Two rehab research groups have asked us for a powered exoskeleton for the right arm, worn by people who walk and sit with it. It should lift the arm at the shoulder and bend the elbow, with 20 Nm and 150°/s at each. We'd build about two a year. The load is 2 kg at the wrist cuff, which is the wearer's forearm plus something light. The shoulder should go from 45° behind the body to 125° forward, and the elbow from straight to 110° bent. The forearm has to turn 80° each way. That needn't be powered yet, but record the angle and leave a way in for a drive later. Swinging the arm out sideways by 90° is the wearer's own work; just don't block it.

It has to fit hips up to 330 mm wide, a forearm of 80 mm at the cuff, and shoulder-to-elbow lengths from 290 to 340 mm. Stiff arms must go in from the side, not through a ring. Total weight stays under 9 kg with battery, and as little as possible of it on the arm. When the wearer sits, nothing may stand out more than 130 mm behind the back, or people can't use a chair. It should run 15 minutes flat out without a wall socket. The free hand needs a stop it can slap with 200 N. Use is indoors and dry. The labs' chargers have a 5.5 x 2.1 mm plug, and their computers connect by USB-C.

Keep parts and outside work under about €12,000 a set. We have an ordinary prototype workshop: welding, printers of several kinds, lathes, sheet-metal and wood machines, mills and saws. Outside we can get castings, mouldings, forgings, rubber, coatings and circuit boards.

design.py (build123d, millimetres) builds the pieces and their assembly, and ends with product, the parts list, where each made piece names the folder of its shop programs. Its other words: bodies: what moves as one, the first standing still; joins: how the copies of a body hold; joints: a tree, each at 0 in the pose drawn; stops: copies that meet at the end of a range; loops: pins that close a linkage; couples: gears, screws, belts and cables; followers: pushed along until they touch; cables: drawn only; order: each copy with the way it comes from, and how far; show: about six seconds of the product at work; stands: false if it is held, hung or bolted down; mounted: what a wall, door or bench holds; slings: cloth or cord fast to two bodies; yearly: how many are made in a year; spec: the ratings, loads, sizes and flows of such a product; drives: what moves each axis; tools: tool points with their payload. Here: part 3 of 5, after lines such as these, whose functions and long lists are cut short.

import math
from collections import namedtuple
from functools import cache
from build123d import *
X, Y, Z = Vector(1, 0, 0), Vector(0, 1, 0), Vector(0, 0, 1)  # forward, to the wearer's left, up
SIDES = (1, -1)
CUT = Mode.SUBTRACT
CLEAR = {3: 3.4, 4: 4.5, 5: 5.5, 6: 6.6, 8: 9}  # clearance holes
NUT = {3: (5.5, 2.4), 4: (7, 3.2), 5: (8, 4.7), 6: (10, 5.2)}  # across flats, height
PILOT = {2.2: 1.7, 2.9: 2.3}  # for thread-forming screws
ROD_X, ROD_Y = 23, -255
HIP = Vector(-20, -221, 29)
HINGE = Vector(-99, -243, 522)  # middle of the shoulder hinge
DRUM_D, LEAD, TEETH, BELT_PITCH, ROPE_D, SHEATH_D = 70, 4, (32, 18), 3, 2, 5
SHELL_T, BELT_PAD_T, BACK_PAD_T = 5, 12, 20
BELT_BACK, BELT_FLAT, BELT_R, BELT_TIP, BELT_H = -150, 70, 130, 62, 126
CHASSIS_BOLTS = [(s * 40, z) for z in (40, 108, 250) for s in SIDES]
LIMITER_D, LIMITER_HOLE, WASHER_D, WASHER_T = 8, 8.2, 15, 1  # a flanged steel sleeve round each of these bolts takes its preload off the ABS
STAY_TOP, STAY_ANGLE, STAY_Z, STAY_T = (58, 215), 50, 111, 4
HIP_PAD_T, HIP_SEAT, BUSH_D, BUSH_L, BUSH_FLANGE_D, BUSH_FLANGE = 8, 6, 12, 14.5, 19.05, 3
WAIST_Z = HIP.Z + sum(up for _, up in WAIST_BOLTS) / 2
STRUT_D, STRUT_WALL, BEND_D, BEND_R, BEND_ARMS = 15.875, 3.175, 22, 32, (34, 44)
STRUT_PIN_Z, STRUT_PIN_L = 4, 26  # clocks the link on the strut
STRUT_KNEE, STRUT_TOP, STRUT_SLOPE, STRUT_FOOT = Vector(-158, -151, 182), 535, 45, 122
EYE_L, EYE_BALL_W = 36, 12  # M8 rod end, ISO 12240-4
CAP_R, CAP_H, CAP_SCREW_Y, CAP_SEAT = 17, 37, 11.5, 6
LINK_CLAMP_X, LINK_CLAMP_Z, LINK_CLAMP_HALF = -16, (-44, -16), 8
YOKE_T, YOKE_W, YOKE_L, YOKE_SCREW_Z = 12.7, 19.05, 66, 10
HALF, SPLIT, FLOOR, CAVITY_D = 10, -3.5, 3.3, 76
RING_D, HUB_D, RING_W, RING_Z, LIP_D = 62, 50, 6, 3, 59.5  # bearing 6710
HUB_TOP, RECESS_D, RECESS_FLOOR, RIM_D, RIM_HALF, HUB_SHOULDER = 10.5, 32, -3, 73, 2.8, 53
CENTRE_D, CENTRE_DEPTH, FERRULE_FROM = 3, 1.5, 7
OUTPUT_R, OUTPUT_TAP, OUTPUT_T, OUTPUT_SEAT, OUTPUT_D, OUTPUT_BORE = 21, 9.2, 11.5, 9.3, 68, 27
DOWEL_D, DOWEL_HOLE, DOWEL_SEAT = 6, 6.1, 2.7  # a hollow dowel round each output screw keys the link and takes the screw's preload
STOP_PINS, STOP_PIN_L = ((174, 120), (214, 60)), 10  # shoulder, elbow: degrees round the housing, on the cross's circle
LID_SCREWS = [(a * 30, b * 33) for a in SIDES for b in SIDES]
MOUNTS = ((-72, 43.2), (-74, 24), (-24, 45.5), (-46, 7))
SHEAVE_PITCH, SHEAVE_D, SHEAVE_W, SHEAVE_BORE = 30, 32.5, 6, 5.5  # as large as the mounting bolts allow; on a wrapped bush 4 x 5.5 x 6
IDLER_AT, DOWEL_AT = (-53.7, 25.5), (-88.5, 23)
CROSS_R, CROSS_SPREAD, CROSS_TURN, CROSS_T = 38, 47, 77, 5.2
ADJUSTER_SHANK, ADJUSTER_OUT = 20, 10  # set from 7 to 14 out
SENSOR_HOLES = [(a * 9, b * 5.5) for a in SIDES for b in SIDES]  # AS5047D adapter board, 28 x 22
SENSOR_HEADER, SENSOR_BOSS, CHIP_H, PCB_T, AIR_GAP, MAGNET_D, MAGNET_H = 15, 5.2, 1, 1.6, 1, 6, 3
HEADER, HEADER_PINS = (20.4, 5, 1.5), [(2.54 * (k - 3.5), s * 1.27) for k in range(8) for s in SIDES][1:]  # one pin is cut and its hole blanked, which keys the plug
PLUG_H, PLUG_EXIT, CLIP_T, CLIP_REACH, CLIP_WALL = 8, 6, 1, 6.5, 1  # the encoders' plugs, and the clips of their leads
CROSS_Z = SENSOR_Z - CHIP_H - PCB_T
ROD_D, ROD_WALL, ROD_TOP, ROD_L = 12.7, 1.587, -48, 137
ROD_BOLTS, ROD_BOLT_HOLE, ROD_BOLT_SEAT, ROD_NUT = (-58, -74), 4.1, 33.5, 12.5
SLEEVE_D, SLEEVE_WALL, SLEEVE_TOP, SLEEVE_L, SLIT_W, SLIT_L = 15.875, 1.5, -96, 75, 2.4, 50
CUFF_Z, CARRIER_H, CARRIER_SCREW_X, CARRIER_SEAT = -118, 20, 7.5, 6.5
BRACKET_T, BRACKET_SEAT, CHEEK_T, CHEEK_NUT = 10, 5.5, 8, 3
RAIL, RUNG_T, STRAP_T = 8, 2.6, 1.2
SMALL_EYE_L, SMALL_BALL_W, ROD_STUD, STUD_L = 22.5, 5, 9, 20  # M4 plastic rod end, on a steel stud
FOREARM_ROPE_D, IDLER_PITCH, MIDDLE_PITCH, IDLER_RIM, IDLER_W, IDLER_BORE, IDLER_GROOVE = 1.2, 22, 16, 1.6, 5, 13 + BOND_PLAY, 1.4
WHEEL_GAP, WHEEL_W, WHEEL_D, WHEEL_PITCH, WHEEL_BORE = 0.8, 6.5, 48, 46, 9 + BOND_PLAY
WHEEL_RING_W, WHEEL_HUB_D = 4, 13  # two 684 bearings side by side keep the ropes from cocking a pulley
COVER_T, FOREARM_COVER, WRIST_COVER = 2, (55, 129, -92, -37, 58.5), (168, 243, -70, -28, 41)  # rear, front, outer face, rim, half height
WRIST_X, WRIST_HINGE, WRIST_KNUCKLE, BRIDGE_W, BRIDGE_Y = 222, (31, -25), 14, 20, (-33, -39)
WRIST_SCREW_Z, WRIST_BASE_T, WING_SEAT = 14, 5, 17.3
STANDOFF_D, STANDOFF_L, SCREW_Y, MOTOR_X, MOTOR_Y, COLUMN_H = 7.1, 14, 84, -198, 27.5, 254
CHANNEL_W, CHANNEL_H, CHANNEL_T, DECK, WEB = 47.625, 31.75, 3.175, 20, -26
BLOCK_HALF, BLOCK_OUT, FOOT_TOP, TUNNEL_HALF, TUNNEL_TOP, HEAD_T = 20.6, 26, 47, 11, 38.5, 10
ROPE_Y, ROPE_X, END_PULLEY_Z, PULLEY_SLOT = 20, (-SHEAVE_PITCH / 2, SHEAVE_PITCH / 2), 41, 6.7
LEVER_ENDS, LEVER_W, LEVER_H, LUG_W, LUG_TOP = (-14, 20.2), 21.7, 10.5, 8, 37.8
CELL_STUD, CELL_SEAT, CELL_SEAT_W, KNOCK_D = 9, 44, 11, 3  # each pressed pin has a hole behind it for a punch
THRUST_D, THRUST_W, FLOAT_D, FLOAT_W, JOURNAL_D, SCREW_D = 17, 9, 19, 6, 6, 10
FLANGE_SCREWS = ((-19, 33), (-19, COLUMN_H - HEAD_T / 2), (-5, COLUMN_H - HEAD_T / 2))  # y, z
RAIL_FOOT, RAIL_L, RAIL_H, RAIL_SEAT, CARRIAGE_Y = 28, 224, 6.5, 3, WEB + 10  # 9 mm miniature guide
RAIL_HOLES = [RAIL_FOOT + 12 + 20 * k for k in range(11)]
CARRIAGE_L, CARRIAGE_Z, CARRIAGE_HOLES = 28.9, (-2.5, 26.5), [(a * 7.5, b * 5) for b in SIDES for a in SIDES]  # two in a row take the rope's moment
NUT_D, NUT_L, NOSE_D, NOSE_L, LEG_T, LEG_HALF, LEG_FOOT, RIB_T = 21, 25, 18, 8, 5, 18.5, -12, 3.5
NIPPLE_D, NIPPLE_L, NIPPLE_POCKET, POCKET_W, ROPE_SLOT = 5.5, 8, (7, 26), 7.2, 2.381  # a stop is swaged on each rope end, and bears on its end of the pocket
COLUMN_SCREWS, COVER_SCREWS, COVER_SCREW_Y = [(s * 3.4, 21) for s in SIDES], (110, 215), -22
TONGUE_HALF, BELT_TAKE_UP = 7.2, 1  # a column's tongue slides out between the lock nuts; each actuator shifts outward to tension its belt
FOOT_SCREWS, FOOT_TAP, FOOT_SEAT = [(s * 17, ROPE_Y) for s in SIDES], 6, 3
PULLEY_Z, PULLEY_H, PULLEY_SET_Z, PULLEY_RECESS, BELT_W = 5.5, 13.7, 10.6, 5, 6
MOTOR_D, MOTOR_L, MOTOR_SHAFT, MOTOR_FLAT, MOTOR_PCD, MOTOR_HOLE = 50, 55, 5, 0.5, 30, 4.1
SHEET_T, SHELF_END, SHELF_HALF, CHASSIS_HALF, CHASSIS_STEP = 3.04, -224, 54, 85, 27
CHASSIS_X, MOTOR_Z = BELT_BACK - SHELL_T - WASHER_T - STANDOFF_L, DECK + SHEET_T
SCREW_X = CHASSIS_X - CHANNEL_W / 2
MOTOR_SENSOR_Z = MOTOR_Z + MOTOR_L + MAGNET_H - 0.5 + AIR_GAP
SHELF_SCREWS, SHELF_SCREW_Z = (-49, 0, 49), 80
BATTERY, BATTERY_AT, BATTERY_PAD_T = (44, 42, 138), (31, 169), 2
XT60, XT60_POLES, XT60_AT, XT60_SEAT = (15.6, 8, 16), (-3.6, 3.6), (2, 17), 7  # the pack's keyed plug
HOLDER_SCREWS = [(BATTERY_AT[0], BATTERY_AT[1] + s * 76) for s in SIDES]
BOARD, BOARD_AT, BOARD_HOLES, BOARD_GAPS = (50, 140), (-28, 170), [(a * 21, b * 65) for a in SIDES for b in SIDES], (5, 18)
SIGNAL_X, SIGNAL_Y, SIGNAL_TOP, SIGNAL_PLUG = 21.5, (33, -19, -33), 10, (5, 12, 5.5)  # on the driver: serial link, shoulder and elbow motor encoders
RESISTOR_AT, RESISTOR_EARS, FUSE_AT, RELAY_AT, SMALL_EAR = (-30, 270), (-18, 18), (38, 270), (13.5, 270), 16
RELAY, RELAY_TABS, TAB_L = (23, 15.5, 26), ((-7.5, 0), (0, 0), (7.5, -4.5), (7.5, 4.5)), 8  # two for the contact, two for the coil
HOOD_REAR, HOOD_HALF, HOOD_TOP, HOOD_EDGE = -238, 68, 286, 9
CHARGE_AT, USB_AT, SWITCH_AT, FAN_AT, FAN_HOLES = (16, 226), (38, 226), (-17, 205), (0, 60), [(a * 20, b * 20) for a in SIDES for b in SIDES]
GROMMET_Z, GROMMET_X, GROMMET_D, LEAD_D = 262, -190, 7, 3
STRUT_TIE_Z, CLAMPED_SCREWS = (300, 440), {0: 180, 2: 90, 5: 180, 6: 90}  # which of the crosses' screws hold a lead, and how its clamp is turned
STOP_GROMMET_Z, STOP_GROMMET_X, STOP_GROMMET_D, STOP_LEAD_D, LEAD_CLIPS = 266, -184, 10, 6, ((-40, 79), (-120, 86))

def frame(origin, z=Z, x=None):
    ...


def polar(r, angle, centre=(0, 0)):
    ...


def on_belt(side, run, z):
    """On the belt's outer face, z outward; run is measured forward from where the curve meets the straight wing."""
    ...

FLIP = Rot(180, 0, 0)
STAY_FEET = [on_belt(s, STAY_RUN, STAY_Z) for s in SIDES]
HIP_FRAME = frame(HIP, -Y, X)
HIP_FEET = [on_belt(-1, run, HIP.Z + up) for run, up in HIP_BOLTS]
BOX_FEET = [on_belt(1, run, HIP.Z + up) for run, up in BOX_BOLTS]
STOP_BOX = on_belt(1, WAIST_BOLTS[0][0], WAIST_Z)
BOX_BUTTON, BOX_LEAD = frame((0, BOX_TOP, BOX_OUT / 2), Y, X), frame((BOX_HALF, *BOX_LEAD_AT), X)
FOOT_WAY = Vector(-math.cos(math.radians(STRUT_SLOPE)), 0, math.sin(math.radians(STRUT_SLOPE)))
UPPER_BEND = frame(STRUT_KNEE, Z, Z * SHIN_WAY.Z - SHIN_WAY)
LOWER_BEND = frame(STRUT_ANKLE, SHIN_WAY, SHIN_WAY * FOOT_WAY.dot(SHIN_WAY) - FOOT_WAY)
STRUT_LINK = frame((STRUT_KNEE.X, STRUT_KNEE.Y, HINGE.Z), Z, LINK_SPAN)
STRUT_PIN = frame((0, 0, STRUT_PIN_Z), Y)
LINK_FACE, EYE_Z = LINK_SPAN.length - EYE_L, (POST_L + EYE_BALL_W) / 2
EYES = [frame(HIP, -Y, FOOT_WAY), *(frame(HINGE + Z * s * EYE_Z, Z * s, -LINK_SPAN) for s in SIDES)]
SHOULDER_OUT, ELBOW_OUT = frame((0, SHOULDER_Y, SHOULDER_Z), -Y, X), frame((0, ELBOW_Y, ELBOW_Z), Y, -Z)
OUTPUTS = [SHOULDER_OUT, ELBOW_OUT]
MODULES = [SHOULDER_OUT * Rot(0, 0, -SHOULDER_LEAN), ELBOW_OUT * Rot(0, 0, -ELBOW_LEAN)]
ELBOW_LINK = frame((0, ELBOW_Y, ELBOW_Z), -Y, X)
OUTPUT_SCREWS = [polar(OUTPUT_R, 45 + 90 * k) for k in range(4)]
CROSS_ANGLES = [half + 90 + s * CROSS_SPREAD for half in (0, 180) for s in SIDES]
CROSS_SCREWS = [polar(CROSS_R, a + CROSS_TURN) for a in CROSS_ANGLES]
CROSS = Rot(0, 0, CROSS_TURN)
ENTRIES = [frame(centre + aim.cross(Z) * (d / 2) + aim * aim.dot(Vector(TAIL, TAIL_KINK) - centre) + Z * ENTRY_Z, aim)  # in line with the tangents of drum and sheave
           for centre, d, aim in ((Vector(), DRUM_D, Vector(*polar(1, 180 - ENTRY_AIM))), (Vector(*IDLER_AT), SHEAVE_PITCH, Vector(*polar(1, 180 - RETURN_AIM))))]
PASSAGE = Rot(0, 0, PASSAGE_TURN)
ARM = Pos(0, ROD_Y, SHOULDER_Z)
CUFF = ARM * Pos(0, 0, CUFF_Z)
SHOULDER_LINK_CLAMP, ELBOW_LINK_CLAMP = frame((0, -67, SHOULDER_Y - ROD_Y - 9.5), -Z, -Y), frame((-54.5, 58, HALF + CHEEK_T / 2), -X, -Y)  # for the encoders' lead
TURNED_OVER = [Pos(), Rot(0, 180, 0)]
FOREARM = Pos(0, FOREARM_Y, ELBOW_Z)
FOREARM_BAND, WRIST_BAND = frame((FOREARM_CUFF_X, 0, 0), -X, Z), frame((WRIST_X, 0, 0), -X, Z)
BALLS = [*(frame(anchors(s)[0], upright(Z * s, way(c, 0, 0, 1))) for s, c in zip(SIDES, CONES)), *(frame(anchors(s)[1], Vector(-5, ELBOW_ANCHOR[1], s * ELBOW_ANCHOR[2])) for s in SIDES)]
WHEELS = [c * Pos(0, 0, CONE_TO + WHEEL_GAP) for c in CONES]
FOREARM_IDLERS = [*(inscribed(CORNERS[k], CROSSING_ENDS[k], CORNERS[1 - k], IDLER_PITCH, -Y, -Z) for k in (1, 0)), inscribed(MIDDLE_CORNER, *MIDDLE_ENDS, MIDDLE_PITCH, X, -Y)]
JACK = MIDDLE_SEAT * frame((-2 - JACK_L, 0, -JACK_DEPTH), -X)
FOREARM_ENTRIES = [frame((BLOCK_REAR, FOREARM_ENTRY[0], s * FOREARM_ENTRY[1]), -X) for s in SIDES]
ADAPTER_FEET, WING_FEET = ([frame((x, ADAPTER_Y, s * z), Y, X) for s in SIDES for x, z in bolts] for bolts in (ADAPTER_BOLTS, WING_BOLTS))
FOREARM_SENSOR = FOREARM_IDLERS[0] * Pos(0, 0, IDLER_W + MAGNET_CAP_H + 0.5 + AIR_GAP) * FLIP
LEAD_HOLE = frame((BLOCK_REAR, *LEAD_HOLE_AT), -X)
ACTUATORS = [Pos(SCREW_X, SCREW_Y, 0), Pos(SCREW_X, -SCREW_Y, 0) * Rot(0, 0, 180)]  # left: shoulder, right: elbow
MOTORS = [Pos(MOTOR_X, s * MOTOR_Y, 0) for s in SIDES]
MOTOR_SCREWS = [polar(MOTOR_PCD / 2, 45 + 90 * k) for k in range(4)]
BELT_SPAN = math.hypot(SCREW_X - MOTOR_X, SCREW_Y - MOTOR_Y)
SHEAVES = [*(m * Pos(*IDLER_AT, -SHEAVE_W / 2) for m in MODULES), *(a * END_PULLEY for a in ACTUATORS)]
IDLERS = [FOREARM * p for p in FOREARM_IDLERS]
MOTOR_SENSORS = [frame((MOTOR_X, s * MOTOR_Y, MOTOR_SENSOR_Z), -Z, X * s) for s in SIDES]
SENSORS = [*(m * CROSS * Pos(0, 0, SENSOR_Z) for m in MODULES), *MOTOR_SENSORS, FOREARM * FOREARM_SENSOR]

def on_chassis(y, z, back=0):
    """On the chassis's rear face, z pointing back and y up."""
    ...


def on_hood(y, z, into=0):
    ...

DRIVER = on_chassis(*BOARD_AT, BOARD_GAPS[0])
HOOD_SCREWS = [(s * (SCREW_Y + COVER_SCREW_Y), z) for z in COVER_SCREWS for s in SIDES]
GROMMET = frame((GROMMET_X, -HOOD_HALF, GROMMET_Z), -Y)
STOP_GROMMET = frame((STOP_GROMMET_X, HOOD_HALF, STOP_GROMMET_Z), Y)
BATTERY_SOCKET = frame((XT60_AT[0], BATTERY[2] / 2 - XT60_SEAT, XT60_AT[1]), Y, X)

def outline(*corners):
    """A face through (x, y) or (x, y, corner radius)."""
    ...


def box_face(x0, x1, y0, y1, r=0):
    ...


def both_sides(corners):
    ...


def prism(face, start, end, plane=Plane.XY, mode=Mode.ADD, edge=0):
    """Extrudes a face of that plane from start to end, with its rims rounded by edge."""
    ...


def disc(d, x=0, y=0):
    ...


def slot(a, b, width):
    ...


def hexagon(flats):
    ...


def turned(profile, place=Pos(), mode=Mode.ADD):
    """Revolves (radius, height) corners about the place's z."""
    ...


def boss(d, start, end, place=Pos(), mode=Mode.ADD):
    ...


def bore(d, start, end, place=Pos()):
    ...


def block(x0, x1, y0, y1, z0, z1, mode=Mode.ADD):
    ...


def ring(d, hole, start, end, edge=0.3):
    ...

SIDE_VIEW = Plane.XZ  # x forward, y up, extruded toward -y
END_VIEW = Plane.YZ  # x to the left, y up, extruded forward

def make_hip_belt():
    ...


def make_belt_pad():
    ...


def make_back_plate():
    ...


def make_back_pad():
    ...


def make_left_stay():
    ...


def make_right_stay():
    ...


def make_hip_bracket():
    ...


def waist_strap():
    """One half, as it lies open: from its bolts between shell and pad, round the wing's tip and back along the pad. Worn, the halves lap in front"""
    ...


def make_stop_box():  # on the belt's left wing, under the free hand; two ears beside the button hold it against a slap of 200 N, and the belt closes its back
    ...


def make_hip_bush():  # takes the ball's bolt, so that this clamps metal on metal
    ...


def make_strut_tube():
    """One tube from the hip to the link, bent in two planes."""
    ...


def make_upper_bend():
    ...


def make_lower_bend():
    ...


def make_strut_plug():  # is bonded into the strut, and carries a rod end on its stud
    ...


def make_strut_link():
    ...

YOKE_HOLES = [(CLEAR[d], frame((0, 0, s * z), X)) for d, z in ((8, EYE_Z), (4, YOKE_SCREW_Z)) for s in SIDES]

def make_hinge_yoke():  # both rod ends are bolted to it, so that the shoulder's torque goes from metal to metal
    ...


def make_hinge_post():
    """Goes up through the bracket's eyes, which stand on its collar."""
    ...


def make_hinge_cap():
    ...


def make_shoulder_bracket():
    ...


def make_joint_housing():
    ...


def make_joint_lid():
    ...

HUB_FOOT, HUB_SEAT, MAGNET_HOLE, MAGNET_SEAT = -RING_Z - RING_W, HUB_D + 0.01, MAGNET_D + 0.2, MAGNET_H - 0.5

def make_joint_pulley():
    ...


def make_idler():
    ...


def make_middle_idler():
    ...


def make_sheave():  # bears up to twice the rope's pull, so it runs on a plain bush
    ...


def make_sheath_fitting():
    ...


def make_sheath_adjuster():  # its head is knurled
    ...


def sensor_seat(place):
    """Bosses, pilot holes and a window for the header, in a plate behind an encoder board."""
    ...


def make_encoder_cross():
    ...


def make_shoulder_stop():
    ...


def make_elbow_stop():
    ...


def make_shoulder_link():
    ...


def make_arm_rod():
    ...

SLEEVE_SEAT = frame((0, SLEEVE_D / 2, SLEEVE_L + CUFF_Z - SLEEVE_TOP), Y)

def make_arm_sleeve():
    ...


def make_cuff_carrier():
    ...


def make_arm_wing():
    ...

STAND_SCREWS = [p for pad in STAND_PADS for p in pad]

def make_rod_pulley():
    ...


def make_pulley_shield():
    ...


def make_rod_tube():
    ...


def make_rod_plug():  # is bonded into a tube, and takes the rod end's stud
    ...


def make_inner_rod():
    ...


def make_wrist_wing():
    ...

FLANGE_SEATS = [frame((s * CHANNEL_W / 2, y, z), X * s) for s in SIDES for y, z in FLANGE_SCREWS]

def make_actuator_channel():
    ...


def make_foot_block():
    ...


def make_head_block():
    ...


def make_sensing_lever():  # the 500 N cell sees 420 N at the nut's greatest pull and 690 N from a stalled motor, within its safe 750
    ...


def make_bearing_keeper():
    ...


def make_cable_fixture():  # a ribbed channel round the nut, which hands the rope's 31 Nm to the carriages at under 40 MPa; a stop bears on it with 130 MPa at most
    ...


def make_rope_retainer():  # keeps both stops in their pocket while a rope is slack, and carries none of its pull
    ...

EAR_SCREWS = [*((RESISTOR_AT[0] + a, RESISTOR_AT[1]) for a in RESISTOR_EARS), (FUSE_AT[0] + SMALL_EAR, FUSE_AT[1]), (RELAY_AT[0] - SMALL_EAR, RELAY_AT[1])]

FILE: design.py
CHASSIS_TAPS = [*HOLDER_SCREWS, *((BOARD_AT[0] + a, BOARD_AT[1] + b) for a, b in BOARD_HOLES), *EAR_SCREWS]
CHASSIS_SCREWS = [(s * (SCREW_Y + y), z) for s in SIDES for y, z in FLANGE_SCREWS]
BEND_TOP = DECK + 2 * SHEET_T


def chassis_wall(foot=BEND_TOP):
    inside = HOOD_HALF - COVER_T / 2
    return both_sides([(SHELF_HALF, foot), (SHELF_HALF, CHASSIS_STEP + 0.5), (CHASSIS_HALF, CHASSIS_STEP + 0.5, 2), (CHASSIS_HALF, COLUMN_H + 0.5, 2), (inside, COLUMN_H + 0.5, 2), (inside, HOOD_TOP - COVER_T / 2, HOOD_EDGE - COVER_T / 2)])


def take_up(y, z, width):
    """A slot that lets an actuator's screw shift outward."""
    return slot((y, z), (y + math.copysign(BELT_TAKE_UP, y), z), width)


def wall_openings():
    return [*(take_up(y, z, CLEAR[4]) for y, z in CHASSIS_SCREWS), *(disc(CLEAR[3], y, SHELF_SCREW_Z) for y in SHELF_SCREWS), *(slot((s * 28, 132), (s * 28, 208), 22) for s in SIDES)]


def shelf_plan():
    return outline((CHASSIS_X - SHEET_T, -SHELF_HALF), (CHASSIS_X - SHEET_T, SHELF_HALF), (SHELF_END, SHELF_HALF, 8), (SHELF_END, -SHELF_HALF, 8))


def shelf_openings():
    """Close holes, so that each motor stays under its encoder."""
    holes = [((0, 0), 13), *((p, MOTOR_HOLE) for p in MOTOR_SCREWS)]
    return [disc(d, MOTOR_X + x, s * MOTOR_Y + y) for s in SIDES for (x, y), d in holes]


def make_chassis():
    start = CHASSIS_X - SHEET_T
    with BuildPart() as chassis:
        prism(outline(*chassis_wall()), CHASSIS_X, CHASSIS_X + SHEET_T, END_VIEW)
        prism(shelf_plan(), DECK, MOTOR_Z)
        add(Solid.revolve(box_face(CHASSIS_X, CHASSIS_X + SHEET_T, -SHELF_HALF, SHELF_HALF).moved(Pos(0, 0, BEND_TOP)), 90, Axis((start, 0, BEND_TOP), Y)))
        for opening in wall_openings() + [disc(3, *p) for p in CHASSIS_TAPS] + [disc(STANDOFF_D, *p) for p in CHASSIS_BOLTS]:
            prism(opening, CHASSIS_X, CHASSIS_X + SHEET_T, END_VIEW, CUT)
        for opening in shelf_openings():
            prism(opening, DECK, MOTOR_Z, mode=CUT)
    return chassis.part


def make_encoder_shelf():
    low = MOTOR_SENSOR_Z + CHIP_H + PCB_T
    with BuildPart() as shelf:
        prism(outline((CHASSIS_X, -53.5), (CHASSIS_X, 53.5), (MOTOR_X - 16, 42, 6), (MOTOR_X - 16, -42, 6)), low, low + 3.5)
        for y in SHELF_SCREWS:
            block(CHASSIS_X - 8, CHASSIS_X, y - 3.5, y + 3.5, SHELF_SCREW_Z - 5, low)
            bore(PILOT[2.9], 0, 8, on_chassis(y, SHELF_SCREW_Z))
        for place in MOTOR_SENSORS:
            sensor_seat(place)
    return shelf.part


def battery_plan():
    return box_face(-BATTERY[1] / 2, BATTERY[1] / 2, -BATTERY[2] / 2, BATTERY[2] / 2, 3)


def make_battery_pad():
    with BuildPart() as pad:
        extrude(battery_plan(), BATTERY_PAD_T)
    return pad.part


def make_battery_holder():
    deep, (w, h) = BATTERY_PAD_T + BATTERY[0], (v / 2 + 0.3 for v in BATTERY[1:])
    with BuildPart() as holder:
        prism(box_face(-w - 2, w + 2, -h - 2, h + 2, 2), 0, deep + 2)
        prism(box_face(-10, 10, -79.5, 79.5, 3), 0, 3)
        block(-w, w, -h, h, 0, deep, CUT)
        for s in SIDES:
            prism(box_face(-15, 15, s * 33 - 26, s * 33 + 26, 6), deep, deep + 2, mode=CUT)
            prism(box_face(s * 33 - 26, s * 33 + 26, 8, deep - 6, 6), -w - 2, w + 2, END_VIEW, CUT)
        block(-14, 14, h, h + 2, 14, 32, CUT)
        for _, z in HOLDER_SCREWS:
            bore(CLEAR[3], 0, 3, Pos(0, z - BATTERY_AT[1]))
    return holder.part

@cache
def make_left_column():
    half, out, inner, top = CHANNEL_W / 2 + 0.2, BLOCK_OUT + 0.4, HOOD_HALF + 0.3 - SCREW_Y, COLUMN_H + COVER_T
    with BuildPart() as cover:
        prism(outline((-half - COVER_T, inner), (half + COVER_T, inner), (half + COVER_T, out + COVER_T, 3), (-half - COVER_T, out + COVER_T, 3)), 0, top)
        block(-half - COVER_T, half + COVER_T, 0.2 - SCREW_Y, inner, 0, COVER_T)
        block(half, half + COVER_T, 0.2 - SCREW_Y, inner, 0, DECK - 0.3)
        prism(outline((-half, inner), (half, inner), (half, out, 1), (-half, out, 1)), COVER_T, COLUMN_H, mode=CUT)
        block(half - 0.3, half + COVER_T, inner, CHASSIS_HALF + 0.3 - SCREW_Y, CHASSIS_STEP, top, CUT)
        opening = [(half - 1, inner - 1), (half - 1, out - 0.4, 1), (TONGUE_HALF, out - 0.4), (TONGUE_HALF, COLUMN_SCREWS[0][1] - 4, 3)]
        prism(outline(*both_sides(opening)), COLUMN_H, top, mode=CUT)
        for x, y in COLUMN_SCREWS:
            bore(CLEAR[3], COLUMN_H, top, Pos(x, y))
        for s, (x, y) in zip(SIDES, FOOT_SCREWS):
            prism(outline((x - s * 4.6, y - 4.6, 4), (s * (half + 1), y - 4.6), (s * (half + 1), out + 1), (x - s * 4.6, out + 1)), COVER_T, DECK)
            bore(6.4, 0, DECK - FOOT_SEAT, Pos(x, y))
            bore(CLEAR[3], 0, DECK, Pos(x, y))
    return cover.part


def make_right_column():
    return mirror(make_left_column(), Plane.XZ)


def hood_body(wall):
    rear, top, half = HOOD_REAR + wall, HOOD_TOP - wall, HOOD_HALF - wall
    front = CHASSIS_X + wall
    with BuildPart() as body:
        prism(outline((front, wall), (front, top), (rear, top, 44 - wall), (rear, wall, 20 - wall)), -half, half, SIDE_VIEW)
        curved = [e for e in body.edges() if abs(abs(e.center().Y) - half) < 0.01 and e.center().X < front - 0.01]
        fillet(curved, HOOD_EDGE - wall)
    return body.part


def make_centre_cover():
    flange = SCREW_X - CHANNEL_W / 2
    with BuildPart() as hood:
        add(hood_body(0))
        add(hood_body(COVER_T), mode=CUT)
        for y, z in HOOD_SCREWS:
            prism(take_up(y, z, 9.4), HOOD_REAR + 1.5, flange, END_VIEW)
        add(hood_body(0), mode=Mode.INTERSECT)
        block(flange, 0, -HOOD_HALF - 1, HOOD_HALF + 1, -1, COLUMN_H + 0.6, CUT)
        block(flange - COVER_T - 0.5, 0, -HOOD_HALF - 1, HOOD_HALF + 1, -1, COVER_T + 0.3, CUT)
        for y, z in HOOD_SCREWS:
            prism(take_up(y, z, CLEAR[3]), flange - 3, flange, END_VIEW, CUT)
            prism(take_up(y, z, 6.4), HOOD_REAR - 1, flange - 3, END_VIEW, CUT)
        for d, at in ((8.2, CHARGE_AT), (12.2, USB_AT)):
            bore(d, 1, -COVER_T - 1, on_hood(*at))
        prism(box_face(-6.45, 6.45, -9.6, 9.6), 1, -COVER_T - 1, Plane(on_hood(*SWITCH_AT)), CUT)
        fan = on_hood(*FAN_AT)
        for x, y in FAN_HOLES:
            bore(CLEAR[3], 1, -COVER_T - 1, fan * Pos(x, y))
        for y in range(-18, 19, 6):
            reach = math.sqrt(22**2 - y**2) - 2
            prism(slot((-reach, y), (reach, y), 3.6), 1, -COVER_T - 1, Plane(fan), CUT)
        for z in range(150, 190, 6):  # outlet
            prism(slot((-9, 0), (9, 0), 3), 1, -COVER_T - 1, Plane(on_hood(SWITCH_AT[0], z)), CUT)
        for place, d, lead in ((GROMMET, GROMMET_D, LEAD_D), (STOP_GROMMET, STOP_GROMMET_D, STOP_LEAD_D)):  # each slit lets its lead out when the cover comes off
            x, y, z = place.position
            bore(d, 1, -COVER_T - 1, place)
            block(x, CHASSIS_X, y - COVER_T - 1, y + COVER_T + 1, z - lead / 2 - 0.2, z + lead / 2 + 0.2, CUT)
    return hood.part


def make_controller_board():
    with BuildPart() as board:
        with BuildSketch():
            Rectangle(*BOARD)
            with Locations(*BOARD_HOLES):
                Circle(1.6, mode=CUT)
        extrude(amount=PCB_T)
    return board.part


# Bought parts
def shank(d, length):
    tip = min(0.12 * d, 0.6)
    return [(0, -length), (d / 2 - tip, -length), (d / 2, tip - length)]


@cache
def cap_screw(d, length):
    """ISO 4762."""
    r, key = {3: (2.75, 2.5), 4: (3.5, 3), 8: (6.5, 6)}[d]
    with BuildPart() as screw:
        turned([*shank(d, length), (d / 2, 0), (r, 0), (r, 0.9 * d), (r - 0.08 * d, d), (0, d)])
        prism(hexagon(key), 0.45 * d, d, mode=CUT)
    return screw.part


@cache
def button_screw(d, length):
    """ISO 7380."""
    r, key, h = {3: (2.85, 2), 4: (3.8, 2.5), 5: (4.75, 3), 8: (7, 5)}[d] + (0.55 * d,)
    with BuildPart() as screw:
        turned([*shank(d, length), (d / 2, 0), (r, 0), (r, 0.15 * h), (0.8 * r, 0.72 * h, 0.7 * r), (0.42 * r, h), (0, h)])
        prism(hexagon(key), 0.4 * h, h, mode=CUT)
    return screw.part


@cache
def countersunk_screw(length):
    """ISO 10642 M4."""
    with BuildPart() as screw:
        turned([*shank(4, length), (2, -2.48), (4.48, 0), (0, 0)])
        prism(hexagon(2.5), -1.5, 0, mode=CUT)
    return screw.part


@cache
def set_screw(d, length):
    """ISO 4026."""
    with BuildPart() as screw:
        turned([*shank(d, length), (d / 2, 0), (0, 0)])
        prism(hexagon(d / 2), -d / 2, 0, mode=CUT)
    return screw.part


@cache
def tapping_screw(d, length):
    r, h = 0.95 * d, 0.83 * d
    with BuildPart() as screw:
        turned([(0, -length), (0.1 * d, -length), (d / 2, 0.8 * d - length), (d / 2, 0), (r, 0), (r, 0.58 * h), (0.66 * r, h), (0, h)])
        for x, y in ((0.5 * r, 0.12 * r), (0.12 * r, 0.5 * r)):
            block(-x, x, -y, y, h / 2, h, CUT)
    return screw.part


@cache
def nut(d, flats=0, height=0):
    flats, height = (flats, height) if flats else NUT[d]
    with BuildPart() as piece:
        prism(hexagon(flats), 0, height)
        edge = 0.06 * flats
        turned([(d / 2, 0), (flats / 2, 0), (0.6 * flats, edge), (0.6 * flats, height - edge), (flats / 2, height), (d / 2, height)], mode=Mode.INTERSECT)
    return piece.part


@cache
def lock_nut(d):
    """ISO 10511."""
    (flats, height), top = NUT[d], {4: 5, 6: 7}[d]
    with BuildPart() as piece:
        add(nut(d))
        turned([(d / 2, height), (0.47 * flats, height), (0.4 * flats, top), (d / 2, top)])
    return piece.part


@cache
def bush(d, hole, start, end):
    with BuildPart() as piece:
        turned([(hole / 2, start), (d / 2, start), (d / 2, end), (hole / 2, end)])
    return piece.part


def make_rope_stop():
    with BuildPart() as stop:
        ring(NIPPLE_D, ROPE_D, -NIPPLE_L, 0, 0.4)
    return stop.part


@cache
def limiter(length):
    r, hole, flange = LIMITER_D / 2, 2.65, WASHER_D / 2
    with BuildPart() as sleeve:
        turned([(hole, -WASHER_T), (flange, -WASHER_T), (flange, 0), (r, 0), (r, length - 0.3), (r - 0.3, length), (hole, length)])
    return sleeve.part


@cache
def pin(d, start, end, edge=0.4):
    with BuildPart() as piece:
        turned([(0, start), (d / 2 - edge, start), (d / 2, start + edge), (d / 2, end - edge), (d / 2 - edge, end), (0, end)])
    return piece.part


@cache
def bearing(hole, d, width, inner):
    """Inner ring, and outer ring with balls and shields."""
    r, land, gap = d / 2, d / 2 - 0.12 * (d - hole), inner / 2 + 0.1
    with BuildPart() as outer:
        turned([(gap, 0.25), (land, 0.25), (land, 0), (r - 0.2, 0), (r, 0.2), (r, width - 0.2), (r - 0.2, width), (land, width), (land, width - 0.25), (gap, width - 0.25)])
    return bush(inner, hole, 0, width), outer.part


@cache
def rod_end(thread, head, width, ball_d, ball_w, length, neck, collar, depth):
    """Housing with its female shank along x, and ball."""
    with BuildPart() as housing:
        prism(disc(head), -width / 2, width / 2, edge=width / 8)
        turned([(0, ball_d / 2 + 0.5), (width / 2 - 0.3, ball_d / 2 + 0.5), (neck / 2, head / 2 + 3), (neck / 2, length - 5), (0, length - 5)], frame((0, 0, 0), X))
        prism(hexagon(collar), length - 5, length, END_VIEW)
        bore(thread, length - depth, length, frame((0, 0, 0), X))
        Sphere(ball_d / 2 + 0.04, mode=CUT)
    with BuildPart() as ball:
        Sphere(ball_d / 2)
        boss(2 * ball_d, -ball_w / 2, ball_w / 2, mode=Mode.INTERSECT)
        bore(thread + 0.04, -ball_w, ball_w)
    return housing.part, ball.part


BACK_HEADER, FRONT_HEADER = frame((0, SENSOR_HEADER, -CHIP_H - PCB_T), -Z, X), Pos(0, SENSOR_HEADER, -CHIP_H)


def encoder_board(header):
    w, depth, h = HEADER
    with BuildPart() as board:
        block(-11.5, 11.5, -9, 19, -CHIP_H - PCB_T, -CHIP_H)
        block(-2.5, 2.5, -2.2, 2.2, -CHIP_H, 0)
        prism(box_face(-w / 2, w / 2, -depth / 2, depth / 2), 0, h, Plane(header))
        with Locations(header * Pos(0, 0, h + 2)), Locations(*HEADER_PINS):
            Box(0.8, 0.8, 4)
        for x, y in SENSOR_HOLES:
            bore(2.6, 0, -5, Pos(x, y))
    return board.part


def make_encoder_plug():
    with BuildPart() as piece:
        Box(*HEADER[:2], PLUG_H, align=(Align.CENTER, Align.CENTER, Align.MIN))
        with Locations(*HEADER_PINS):
            Box(0.78, 0.78, 9, mode=CUT)
    return piece.part


SCREW_FOOT, SCREW_TOP = 2.8, COLUMN_H - HEAD_T + FLOAT_W


def make_ball_screw():
    j, r, low, high = JOURNAL_D / 2, SCREW_D / 2, DECK + THRUST_W, COLUMN_H - HEAD_T - 1  # it floats in the top bearing, so that all its thrust reaches the lever
    with BuildPart() as screw:
        turned([(0, SCREW_FOOT), (j, SCREW_FOOT), (j, low), (4.3, low), (4.3, low + 3), (r, low + 4), (r, high - 1), (4.3, high - 0.5), (4.3, high), (j, high), (j, SCREW_TOP - 0.4), (j - 0.4, SCREW_TOP), (0, SCREW_TOP)])
    return screw.part


def make_ball_nut():
    h = SCREW_D / 2 + 0.05
    with BuildPart() as piece:
        turned([(h, 0), (NUT_D / 2 - 0.5, 0), (NUT_D / 2, 0.5), (NUT_D / 2, NUT_L), (NOSE_D / 2, NUT_L), (NOSE_D / 2, NUT_L + NOSE_L), (h, NUT_L + NOSE_L)])
    return piece.part


def rail_section(play=0):
    w, groove = 4.5 + play, 3.6 + play
    return outline(*both_sides([(w, WEB), (w, WEB + 3.6 - play), (groove, WEB + 4.4), (w, WEB + 5.2 + play), (w, WEB + RAIL_H + play)]))


def make_guide_rail():
    with BuildPart() as rail:
        prism(rail_section(), RAIL_FOOT, RAIL_FOOT + RAIL_L)
        for z in RAIL_HOLES:
            bore(3.5, 0, RAIL_SEAT, frame((0, WEB, z), Y))
            bore(6, RAIL_SEAT, RAIL_H, frame((0, WEB, z), Y))
    return rail.part


def make_guide_carriage():
    with BuildPart() as carriage:
        block(-10, 10, WEB + 2, CARRIAGE_Y, -CARRIAGE_L / 2, CARRIAGE_L / 2)
        prism(rail_section(0.04), -CARRIAGE_L, CARRIAGE_L, mode=CUT)
        for x, z in CARRIAGE_HOLES:
            bore(3, 0, -4, frame((x, CARRIAGE_Y, z), Y))
    return carriage.part


CELL_H = TUNNEL_TOP - DECK - LEVER_H


def make_load_cell():
    with BuildPart() as cell:
        turned([(0, -6), (1.5, -6), (1.5, 0), (5, 0), (5, CELL_H), (1.5, CELL_H), (1.5, CELL_H + CELL_STUD), (0, CELL_H + CELL_STUD)])
    return cell.part


def tip_radius(teeth):
    return teeth * BELT_PITCH / math.pi / 2 - 0.38


def belt_pulley(teeth, hole, on_screw=False):
    """Toothed pulley with flanges and hub; the screw's has a collar for the bearing and a recess for the nut."""
    r, hub = tip_radius(teeth), hole / 2 + 4
    with BuildPart() as pulley:
        turned([(0, 0), (r + 2, 0), (r + 2, 1), (r, 1), (r, BELT_W + 2), (r + 2, BELT_W + 2), (r + 2, BELT_W + 3), (hub, BELT_W + 3), (hub, PULLEY_H), (0, PULLEY_H)])
        if on_screw:
            boss(8.6, PULLEY_H, DECK - PULLEY_Z)
            bore(17, 0, PULLEY_RECESS)
        bore(hole, 0, DECK)
        bore(3, 0, hub, frame((0, 0, PULLEY_SET_Z), -X))
    return pulley.part


def make_toothed_belt():
    big, small = (tip_radius(t) for t in TEETH)
    slope = math.degrees(math.acos((big - small) / BELT_SPAN))

    def loop(out):
        a, b = (lambda angle: (*polar(big + out, angle), 0)), (lambda angle: (*polar(small + out, angle, (BELT_SPAN, 0)), 0))
        return Face(Wire([Edge.make_three_point_arc(a(slope), a(180), a(-slope)), Edge.make_line(a(-slope), b(-slope)), Edge.make_three_point_arc(b(-slope), b(0), b(slope)), Edge.make_line(b(slope), a(slope))]))

    with BuildPart() as belt:
        prism(loop(1.3), 0, BELT_W)
        prism(loop(0), 0, BELT_W, mode=CUT)
    return belt.part


def make_motor_stator():
    h, r = MOTOR_SHAFT / 2 + 0.03, MOTOR_D / 2
    with BuildPart() as stator:
        turned([(h, 0), (r - 3, 0), (r, 4), (r, 8), (8, 8), (8, 11), (r - 4.5, 11), (r - 4.5, MOTOR_L - 9), (h, MOTOR_L - 9)])
        for x, y in MOTOR_SCREWS:
            bore(4, 0, 7, Pos(x, y))
    return stator.part


def make_motor_rotor():
    h, r, low = MOTOR_SHAFT / 2, MOTOR_D / 2, PULLEY_Z - MOTOR_Z
    with BuildPart() as rotor:
        turned([(0, low), (h, low), (h, MOTOR_L - 8.9), (6, MOTOR_L - 8.9), (6, MOTOR_L - 6), (r - 4, MOTOR_L - 6), (r - 4, 8.6), (r, 8.6), (r, MOTOR_L - 5), (r - 5, MOTOR_L), (3.05, MOTOR_L), (3.05, MOTOR_L - 0.5), (0, MOTOR_L - 0.5)])
        block(-h, MOTOR_FLAT - h, -h, h, low, -SHEET_T, CUT)
        for k in range(6):
            bore(7, MOTOR_L - 6, MOTOR_L, Pos(*polar(14, 60 * k)))
    return rotor.part


def plug_plan(grip=0):
    w, h = XT60[0] / 2 - grip, XT60[1] / 2 - grip
    return outline((-w, -h), (w - 2.5, -h), (w, 2.5 - h), (w, h - 2.5), (w - 2.5, h), (-w, h))


def make_battery():
    with BuildPart() as pack:
        prism(battery_plan(), 0, BATTERY[0], edge=2)
        prism(plug_plan(0.02), 0, XT60_SEAT, Plane(BATTERY_SOCKET), CUT)
    return pack.part


def make_battery_plug():
    with BuildPart() as piece:
        prism(plug_plan(), 0, XT60[2])
        for x in XT60_POLES:
            bore(3.5, 0, XT60[2], Pos(x, 0))
    return piece.part


def make_motor_driver():
    with BuildPart() as driver:
        add(make_controller_board())
        for y in (-42, 42):
            block(-24.5, -14, y - 13, y + 13, PCB_T, 13)  # phase terminals
            block(-4, 10, y - 8, y + 8, PCB_T, 3.2)
        block(-24.5, -14, -8, 8, PCB_T, 13)  # brake resistor terminal
        block(-9, 9, 59, 69.5, PCB_T, 13)  # supply terminal
        block(SIGNAL_X - 2.5, SIGNAL_X + 2.5, -40, 40, PCB_T, SIGNAL_TOP)  # signal headers
        for y in SIGNAL_Y:
            block(SIGNAL_X - 1, SIGNAL_X + 1, y - 5, y + 5, SIGNAL_TOP - 4, SIGNAL_TOP, CUT)
        for y in (-24, -14, 14, 24):
            for x in (-7, 3):
                boss(8, PCB_T, 13, Pos(x, y))
    return driver.part


def make_signal_plug():
    w, length, h = SIGNAL_PLUG
    with BuildPart() as piece:
        block(-w / 2, w / 2, -length / 2, length / 2, 0, h)
        block(-1.02, 1.02, -5.02, 5.02, -4, 0)
    return piece.part


def make_brake_resistor():
    with BuildPart() as resistor:
        prism(box_face(-22, 22, -7.5, 7.5, 2), 0, 2)
        block(-13.5, 13.5, -7.5, 7.5, 2, 14)
        for x in RESISTOR_EARS:
            bore(3.2, 0, 2, Pos(x, 0))
    return resistor.part


def make_fuse_holder():
    with BuildPart() as holder:
        prism(box_face(-20, 12, -6, 6, 2), 0, 2)
        prism(box_face(-11, 12, -6, 6, 2), 2, 24)
        bore(3.2, 0, 2, Pos(-SMALL_EAR, 0))
    return holder.part


def make_drive_relay():
    w, h, depth = RELAY
    with BuildPart() as relay:
        prism(box_face(-w / 2, w / 2, -h / 2, h / 2, 1), 0, depth)
        prism(box_face(0, SMALL_EAR + 4, -6, 6, 2), 0, 2)
        bore(3.2, 0, 2, Pos(SMALL_EAR, 0))
        for x, y in RELAY_TABS:
            block(x - 0.4, x + 0.4, y - 2.4, y + 2.4, depth, depth + TAB_L)
    return relay.part


def make_fan():
    with BuildPart() as fan:
        prism(box_face(-25, 25, -25, 25, 4), 0, -10)
        bore(47, 0, -10)
        boss(20, -0.5, -10)
        for k in range(7):
            prism(box_face(9, 24, -3, 3), -0.4, 0.4, Plane(Rot(0, 0, 360 / 7 * k) * Pos(0, 0, -5) * Rot(40, 0, 0)))
        for x, y in FAN_HOLES:
            bore(PILOT[2.9], 0, -10, Pos(x, y))
    return fan.part


def make_stop_button():
    with BuildPart() as button:
        turned([(0, -21), (7, -21), (7, -10), (8, -10), (8, 0), (9.5, 0), (9.5, 2), (6, 2), (6, 6), (12, 7), (12, 11, 2), (0, 13)])
    return button.part


def make_main_switch():
    with BuildPart() as switch:
        block(-9.5, 9.5, -6.35, 6.35, -11, 0)
        block(-10.5, 10.5, -7.5, 7.5, 0, 2)
        prism(outline((-8.3, 2), (8.3, 2), (8.3, 5.1), (-8.3, 3.1)), -5, 5, SIDE_VIEW)
        for s in SIDES:
            block(s * 3.1, s * 3.9, -2.4, 2.4, -17.1, -11)
            prism(outline((s * 9.4, -COVER_T), (s * 10.1, -COVER_T), (s * 9.4, -8)), -2.5, 2.5, SIDE_VIEW)
    return switch.part


def grommet(d, lead):
    r = d / 2
    with BuildPart() as piece:
        turned([(lead / 2, 1.5), (r + 1.5, 1.5), (r + 1.5, 0), (r, 0), (r, -COVER_T), (r + 1.5, -COVER_T), (r + 1.5, -COVER_T - 1.5), (lead / 2, -COVER_T - 1.5)])
    return piece.part


def make_charge_socket():
    with BuildPart() as socket:
        turned([(0, -13), (3.25, -13), (3.25, -8), (4, -8), (4, 0), (5, 0), (5, 2), (2.85, 2), (2.85, -7), (1, -7), (1, 1), (0, 1)])
    return socket.part


def make_usb_socket():
    with BuildPart() as socket:
        turned([(0, -14), (5, -14), (5, -8), (6, -8), (6, 0), (7.5, 0), (7.5, 2), (0, 2)])
        prism(slot((-2.9, 0), (2.9, 0), 2.6), -4.5, 2, mode=CUT)
    return socket.part


def make_lead_clip():
    with BuildPart() as clip:
        block(-5, 5, -6, 6, 0, 1)
        boss(STOP_LEAD_D + 2, -3, 3, frame((0, 0, STOP_LEAD_D / 2 + 1.2), X))
        bore(STOP_LEAD_D, -3, 3, frame((0, 0, STOP_LEAD_D / 2 + 1.2), X))
    return clip.part


CLIP_EYE = frame((0, CLIP_REACH, LEAD_D / 2 + CLIP_WALL), X)
TIE_REACH = (STRUT_D + LEAD_D) / 2


def make_cable_clamp():
    with BuildPart() as clamp:
        prism(outline((3, -3.5, 2.9), (3, CLIP_REACH), (-3, CLIP_REACH), (-3, -3.5, 2.9)), 0, CLIP_T)
        boss(LEAD_D + 2 * CLIP_WALL - 0.2, -3, 3, CLIP_EYE)
        bore(LEAD_D - 0.1, -3, 3, CLIP_EYE)
        bore(3.2, 0, CLIP_T)
    return clamp.part


def make_strut_tie():
    """Drawn tight round strut and lead."""
    lean = math.asin((STRUT_D - LEAD_D) / 2 / TIE_REACH)

    def loop(out):
        big, small = (lambda a: (*polar(STRUT_D / 2 + out, a), 0)), (lambda a: (*polar(LEAD_D / 2 + out, a, (TIE_REACH, 0)), 0))
        a = 90 - math.degrees(lean)
        return Face(Wire([Edge.make_three_point_arc(big(a), big(180), big(-a)), Edge.make_line(big(-a), small(-a)), Edge.make_three_point_arc(small(-a), small(0), small(a)), Edge.make_line(small(a), big(a))]))

    with BuildPart() as tie:
        prism(loop(1), -1.25, 1.25)
        prism(loop(0), -1.25, 1.25, mode=CUT)
    return tie.part


def seated(places, depth):
    """Places moved along their own z."""
    return [p * Pos(0, 0, depth) for p in places]


def holes(places, points, z=0, flip=Pos()):
    return [p * Pos(x, y, z) * flip for p in places for x, y in points]


# Screw seats; each z points out of the work
CHASSIS_SEATS = [frame((BELT_BACK + SHELL_T * (z < BELT_H), y, z), X) for y, z in CHASSIS_BOLTS]
LIMITERS = [frame((BELT_BACK - SHELL_T, y, z), X) for y, z in CHASSIS_BOLTS]
STAY_SEATS = [*(frame((BELT_BACK, s * STAY_TOP[0], STAY_TOP[1]), X) for s in SIDES), *(p * Pos(0, 0, -SHELL_T - 0.1) * FLIP for p in STAY_FEET)]
CLAMP_SEATS = [STRUT_LINK * frame((LINK_CLAMP_X, -LINK_CLAMP_HALF, z), -Y, X) for z in LINK_CLAMP_Z]
YOKE = STRUT_LINK * Pos(LINK_FACE, 0, 0)
YOKE_SEATS = [YOKE * place for _, place in YOKE_HOLES]
CAP_SEATS = [frame(HINGE + Vector(-CAP_SEAT, s * CAP_SCREW_Y, 0), -X) for s in SIDES]
ROD_SEATS = [ARM * frame((s * ROD_BOLT_SEAT, 0, z), X * s, Y) for s in SIDES for z in ROD_BOLTS]
CARRIER_SEATS = [CUFF * frame((s * CARRIER_SCREW_X, CARRIER_SEAT, 0), Y, X) for s in SIDES]
STAND_SEATS = holes([FOREARM * FOREARM_SENSOR], STAND_SCREWS, -CHIP_H, FLIP)
WRIST_SEATS = [FOREARM * frame((WRIST_X, BRIDGE_Y[0] - 2, s * WRIST_SCREW_Z), Y) for s in SIDES]
ADAPTER_SEATS, WING_SEATS = ([FOREARM * p for p in feet] for feet in (ADAPTER_FEET, WING_FEET))
WRIST_WINGS = [FOREARM * WRIST_BAND * t for t in TURNED_OVER]
WRIST_AXLES = [w * frame((*WRIST_HINGE, -s * WING_SEAT), -Z * s, X) for w, s in zip(WRIST_WINGS, SIDES)]
FOREARM_AXLES = [FOREARM * p for p in WHEELS + FOREARM_IDLERS]
WHEEL_RINGS = [p * Pos(0, 0, z) for p in FOREARM_AXLES[:2] for z in (0, WHEEL_RING_W)]
BALL_SEATS = [FOREARM * b for b in BALLS]
CHANNEL_SEATS = [a * p for a, rear in zip(ACTUATORS, (FLANGE_SEATS[3:], FLANGE_SEATS[:3])) for p in rear]
SENSOR_SEATS = [*holes(SENSORS[:4], SENSOR_HOLES, -CHIP_H), *holes(SENSORS[4:], SENSOR_HOLES, -CHIP_H - PCB_T, FLIP)]
PULLEY_SEATS = [*(a * frame((-JOURNAL_D / 2 - 4, 0, PULLEY_Z + PULLEY_SET_Z), -X) for a in ACTUATORS), *(m * frame((MOTOR_FLAT - MOTOR_SHAFT / 2 - 4, 0, PULLEY_Z + PULLEY_SET_Z), -X) for m in MOTORS)]
ADJUSTERS = holes(ACTUATORS, [(x, ROPE_Y) for x in ROPE_X], COLUMN_H + ADJUSTER_OUT)
FITTINGS = [*(m * e for m in MODULES for e in ENTRIES), *seated([FOREARM * e for e in FOREARM_ENTRIES], COVER_T)]
ELECTRIC_SEATS = [*(on_chassis(y, z, 3) for y, z in HOLDER_SCREWS), *(on_chassis(y, z, 2) for y, z in EAR_SCREWS)]
FAN = on_hood(*FAN_AT, COVER_T)
FERRULES = [p * PASSAGE * frame((0, 0, 0), -Y, X) for p in OUTPUTS]
LEAD_TIES = [GROMMET * Pos(0, 0, -COVER_T - 4), FOREARM * LEAD_HOLE * Pos(0, 0, -5.5)]
STOP_GROMMETS = [STOP_GROMMET, STOP_BOX * BOX_LEAD]
CLIPS = [on_belt(1, run, z) for run, z in LEAD_CLIPS]
WAIST_SEATS = seated(HIP_FEET[:2] + BOX_FEET[:2], -SHELL_T - STRAP_T) + seated(BOX_FEET[2:], -SHELL_T)
SLEEVES = [ARM * Pos(s * ROD_X, 0, SLEEVE_TOP - SLEEVE_L) for s in SIDES]
SIGNAL_PLUGS = holes([DRIVER], [(SIGNAL_X, y) for y in SIGNAL_Y], SIGNAL_TOP)
ENCODER_PLUGS = seated([*(p * BACK_HEADER for p in SENSORS[:4]), SENSORS[4] * FRONT_HEADER], HEADER[2])
CROSS_SEATS = [m * Pos(*p, CROSS_Z - CROSS_T) * Rot(0, 0, a + CROSS_TURN) * FLIP for m in MODULES for p, a in zip(CROSS_SCREWS, CROSS_ANGLES)]  # x points away from the axis
CROSS_CLAMPS = [CROSS_SEATS[k] * Rot(0, 0, turn) for k, turn in CLAMPED_SCREWS.items()]
LINK_CLAMPS = [SHOULDER_OUT * SHOULDER_LINK_CLAMP, ELBOW_LINK * ELBOW_LINK_CLAMP]
STRUT_TIES = [frame((STRUT_KNEE.X, STRUT_KNEE.Y, z), Z, Y - X) for z in STRUT_TIE_Z]
ELBOW_INSERTS = [*ADAPTER_SEATS, *seated(FOREARM_AXLES[:4], -WHEEL_GAP), FOREARM * JACK, *seated(BALL_SEATS[:2], -SMALL_BALL_W / 2)]

if __name__ == "__main__":
    joint_inner, joint_outer = bearing(HUB_D, RING_D, RING_W, 53.5)
    idler_inner, idler_outer = bearing(4, 13, IDLER_W, 6.9)
    wheel_inner, wheel_outer = bearing(4, 9, WHEEL_RING_W, 5.6)
    thrust_inner, thrust_outer = bearing(JOURNAL_D, THRUST_D, THRUST_W, 9.2)
    float_inner, float_outer = bearing(JOURNAL_D, FLOAT_D, FLOAT_W, 10.2)
    eye, eye_ball = rod_end(8, 24, 9, 15.9, EYE_BALL_W, EYE_L, 12.5, 14, 16)
    small_eye, small_ball = rod_end(4, 15, 3.5, 10, SMALL_BALL_W, SMALL_EYE_L, 7, 8, 9.5)
    housing, lid, pulley, cross = make_joint_housing(), make_joint_lid(), make_joint_pulley(), make_encoder_cross()
    idler, sheave, fitting, adjuster = make_idler(), make_sheave(), make_sheath_fitting(), make_sheath_adjuster()
    channel, foot, head, lever, keeper, fixture = make_actuator_channel(), make_foot_block(), make_head_block(), make_sensing_lever(), make_bearing_keeper(), make_cable_fixture()
    screw, ball_nut, rail, carriage, cell, belt = make_ball_screw(), make_ball_nut(), make_guide_rail(), make_guide_carriage(), make_load_cell(), make_toothed_belt()
    stator, rotor, sensor = make_motor_stator(), make_motor_rotor(), encoder_board(BACK_HEADER)
    arm_rod, sleeve, arm_wing, wrist_wing = make_arm_rod(), make_arm_sleeve(), make_arm_wing(), make_wrist_wing()
    rod_pulley, shield, rod_tube, rod_plug, inner_rod = make_rod_pulley(), make_pulley_shield(), make_rod_tube(), make_rod_plug(), make_inner_rod()

    big_pulley, small_pulley = belt_pulley(TEETH[0], JOURNAL_D, True), belt_pulley(TEETH[1], MOTOR_SHAFT)
    insert, magnet = bush(5, 4, -6, 0), pin(MAGNET_D, 0, MAGNET_H, 0.15)
    waist, retainer, rope_stop, signal_plug = waist_strap(), make_rope_retainer(), make_rope_stop(), make_signal_plug()
    encoder_plug, clamp, tie = make_encoder_plug(), make_cable_clamp(), make_strut_tie()
    rings = [p for m in MODULES for p in (m * Pos(0, 0, RING_Z), m * Pos(0, 0, HUB_FOOT))]

    assembly = Compound(children=[
        # Orthosis
        Pos() * make_hip_belt(),  # Hip belt-1
        Pos() * make_belt_pad(),  # Belt pad-1
        Pos() * make_back_plate(),  # Back plate-1
        Pos() * make_back_pad(),  # Back pad-1
        Pos() * make_left_stay(),  # Left stay-1
        Pos() * make_right_stay(),  # Right stay-1
        *[p * button_screw(5, 16) for p in STAY_SEATS],  # Stay screw
        *[p * FLIP * nut(5) for p in seated(STAY_SEATS[:2], -SHELL_T - STAY_T) + seated(STAY_SEATS[2:], -SHELL_T - STAY_T - 0.1)],  # Stay nut
        HIP_FRAME * make_hip_bracket(),  # Hip bracket-1
        *[p * button_screw(5, 16) for p in seated(HIP_FEET, HIP_SEAT)],  # Hip screw
        *[p * FLIP * nut(5) for p in seated(HIP_FEET[2:], -SHELL_T - 0.1)],  # Hip nut
        *[Pos(0, 0, WAIST_Z) * t * waist for t in (FLIP, Pos())],  # Waist strap
        *[p * FLIP * bush(10, 5.3, 0, 1) for p in WAIST_SEATS],  # Strap washer
        *[p * FLIP * nut(5, 8, 2.5) for p in seated(WAIST_SEATS, -1)],  # Strap nut
        STOP_BOX * make_stop_box(),  # Stop box-1
        *[p * button_screw(5, 16) for p in seated(BOX_FEET, HIP_SEAT)],  # Box screw
        *[frame((CHASSIS_X, y, z), X) * bush(STANDOFF_D, 5, 0, STANDOFF_L) for y, z in CHASSIS_BOLTS],  # Standoff
        *[p * limiter(2 * SHELL_T) for p in LIMITERS[:4]],  # Belt limiter
        *[p * limiter(SHELL_T) for p in LIMITERS[4:]],  # Plate limiter
        *[p * bush(WASHER_D, 5.3, 0, WASHER_T) for p in CHASSIS_SEATS],  # Large washer
        *[p * button_screw(5, 20) for p in seated(CHASSIS_SEATS[:4], WASHER_T)],  # Belt bolt
        *[p * button_screw(5, 16) for p in seated(CHASSIS_SEATS[4:], WASHER_T)],  # Plate bolt
        # Strut and shoulder hinge
        *[p * eye for p in EYES],  # Rod end
        *[p * eye_ball for p in EYES],  # Rod-end ball
        HIP_FRAME * Pos(0, 0, EYE_BALL_W / 2) * cap_screw(8, 25),  # Hip bolt-1
        HIP_FRAME * Pos(0, 0, -EYE_BALL_W / 2 - BUSH_L) * make_hip_bush(),  # Hip bush-1
        frame(HIP + FOOT_WAY * EYE_L, -FOOT_WAY) * make_strut_plug(),  # Strut plug-1
        LOWER_BEND * make_lower_bend(),  # Lower bend-1
        UPPER_BEND * make_upper_bend(),  # Upper bend-1
        Pos() * make_strut_tube(),  # Strut tube-1
        STRUT_LINK * make_strut_link(),  # Strut link-1
        STRUT_LINK * STRUT_PIN * pin(4, -STRUT_PIN_L / 2, STRUT_PIN_L / 2),  # Strut pin-1
        *[p * button_screw(5, 20) for p in CLAMP_SEATS],  # Clamp screw
        *[p * FLIP * nut(5) for p in seated(CLAMP_SEATS, 1 - 2 * LINK_CLAMP_HALF)],  # Clamp nut
        YOKE * make_hinge_yoke(),  # Hinge yoke-1
        *[p * FLIP * cap_screw(8, 25) for p in seated(YOKE_SEATS[:2], -YOKE_T)],  # Yoke bolt
        *[p * button_screw(4, 20) for p in YOKE_SEATS[2:]],  # Yoke screw
        Pos(HINGE) * make_hinge_post(),  # Hinge post-1
        *[p * button_screw(8, 25) for p in seated(EYES[1:], EYE_BALL_W / 2)],  # Hinge screw
        Pos(HINGE) * make_hinge_cap(),  # Hinge cap-1
        *[p * button_screw(4, 14) for p in CAP_SEATS],  # Cap screw
        *[p * bush(5, 4, -8, 0) for p in seated(CAP_SEATS, -CAP_SEAT - 0.5) + seated(YOKE_SEATS[2:], -YOKE_T)],  # Long insert
        SHOULDER_OUT * make_shoulder_bracket(),  # Shoulder bracket-1
        # Joint modules: shoulder, elbow
        *[m * housing for m in MODULES],  # Joint housing
        *[m * lid for m in MODULES],  # Joint lid
        *[p * joint_outer for p in rings],  # Joint bearing
        *[p * joint_inner for p in rings],  # Joint bearing ring
        *[p * pulley for p in OUTPUTS],  # Joint pulley
        *[p * bush(6, 2 * ROPE_D, FERRULE_FROM, RECESS_D / 2 - 0.3) for p in FERRULES],  # Rope ferrule
        *[m * Pos(*polar(CROSS_R, a), FLOOR) * pin(4, 0, STOP_PIN_L) for m, pair in zip(MODULES, STOP_PINS) for a in pair],  # Stop pin
        SHOULDER_OUT * Pos(0, 0, HUB_TOP) * make_shoulder_stop(),  # Shoulder stop-1
        ELBOW_OUT * Pos(0, 0, HUB_TOP) * make_elbow_stop(),  # Elbow stop-1
        *[p * bush(DOWEL_D, 4.2, -DOWEL_SEAT, OUTPUT_SEAT) for p in holes(OUTPUTS, OUTPUT_SCREWS, HUB_TOP)],  # Output dowel
        *[p * pin(4, 0, 16) for p in holes(MODULES, (IDLER_AT, DOWEL_AT), -8)],  # Module pin
        *[p * button_screw(4, 18) for p in holes(MODULES, LID_SCREWS, -HALF, FLIP)],  # Lid screw
        *[m * CROSS * cross for m in MODULES],  # Encoder cross
        *[p * Pos(0, 0, CLIP_T * (k in CLAMPED_SCREWS)) * button_screw(3, 14) for k, p in enumerate(CROSS_SEATS)],  # Cross screw
        *[p * button_screw(4, 30) for p in holes(MODULES[:1], MOUNTS, -HALF - BRACKET_SEAT, FLIP)],  # Shoulder bolt
        *[p * button_screw(4, 35) for p in holes(MODULES[1:], MOUNTS, -HALF - CHEEK_T, FLIP)],  # Elbow bolt
        *[p * nut(4) for p in holes(MODULES[:1], MOUNTS, HALF) + holes(MODULES[1:], MOUNTS, HALF + CHEEK_NUT)],  # Mount nut
        *[p * button_screw(4, 20) for p in holes(OUTPUTS, OUTPUT_SCREWS, HUB_TOP + OUTPUT_SEAT)],  # Output screw
        # Rope wheels: a sheave in each joint and at each actuator's foot, three idlers on the forearm
        *[p * sheave for p in SHEAVES],  # Sheave
        *[p * bush(SHEAVE_BORE + 0.04, 4.04, 0, SHEAVE_W) for p in SHEAVES],  # Sheave bush
        *[p * idler for p in IDLERS[:2]],  # Idler
        IDLERS[2] * make_middle_idler(),  # Middle idler-1
        *[p * idler_outer for p in IDLERS],  # Idler bearing
        *[p * idler_inner for p in IDLERS],  # Idler bearing ring
        *[p * fitting for p in FITTINGS],  # Sheath fitting
        # Encoders: joints, motors, forearm
        *[p * sensor for p in SENSORS[:4]],  # Encoder board
        SENSORS[4] * encoder_board(FRONT_HEADER),  # Forearm encoder-1
        *[p * encoder_plug for p in ENCODER_PLUGS],  # Encoder plug
        *[p * clamp for p in CROSS_CLAMPS + LINK_CLAMPS],  # Cable clamp
        *[p * tapping_screw(2.9, 6.5) for p in seated(LINK_CLAMPS, CLIP_T)],  # Clip screw
        *[p * tie for p in STRUT_TIES],  # Strut tie
        *[p * magnet for p in seated(SENSORS, AIR_GAP)],  # Encoder magnet
        *[p * tapping_screw(2.2, 6.5) for p in SENSOR_SEATS],  # Encoder screw
        # Upper arm
        SHOULDER_OUT * make_shoulder_link(),  # Shoulder link-1
        *[ARM * Pos(s * ROD_X, 0, ROD_TOP - ROD_L) * arm_rod for s in SIDES],  # Arm rod
        *[p * button_screw(4, 25) for p in ROD_SEATS],  # Rod bolt
        *[p * FLIP * nut(4) for p in seated(ROD_SEATS, ROD_NUT - ROD_BOLT_SEAT)],  # Rod nut
        *[p * sleeve for p in SLEEVES],  # Arm sleeve
        *[p * SLEEVE_SEAT * button_screw(3, 4) for p in SLEEVES],  # Sleeve screw
        CUFF * make_cuff_carrier(),  # Cuff carrier-1
        *[p * bush(9, 4.3, 0, 0.8) for p in CARRIER_SEATS],  # Carrier washer
        *[p * button_screw(4, 18) for p in seated(CARRIER_SEATS, 0.8)],  # Carrier screw
        *[p * FLIP * nut(4) for p in seated(CARRIER_SEATS, -2 * CARRIER_SEAT)],  # Carrier nut
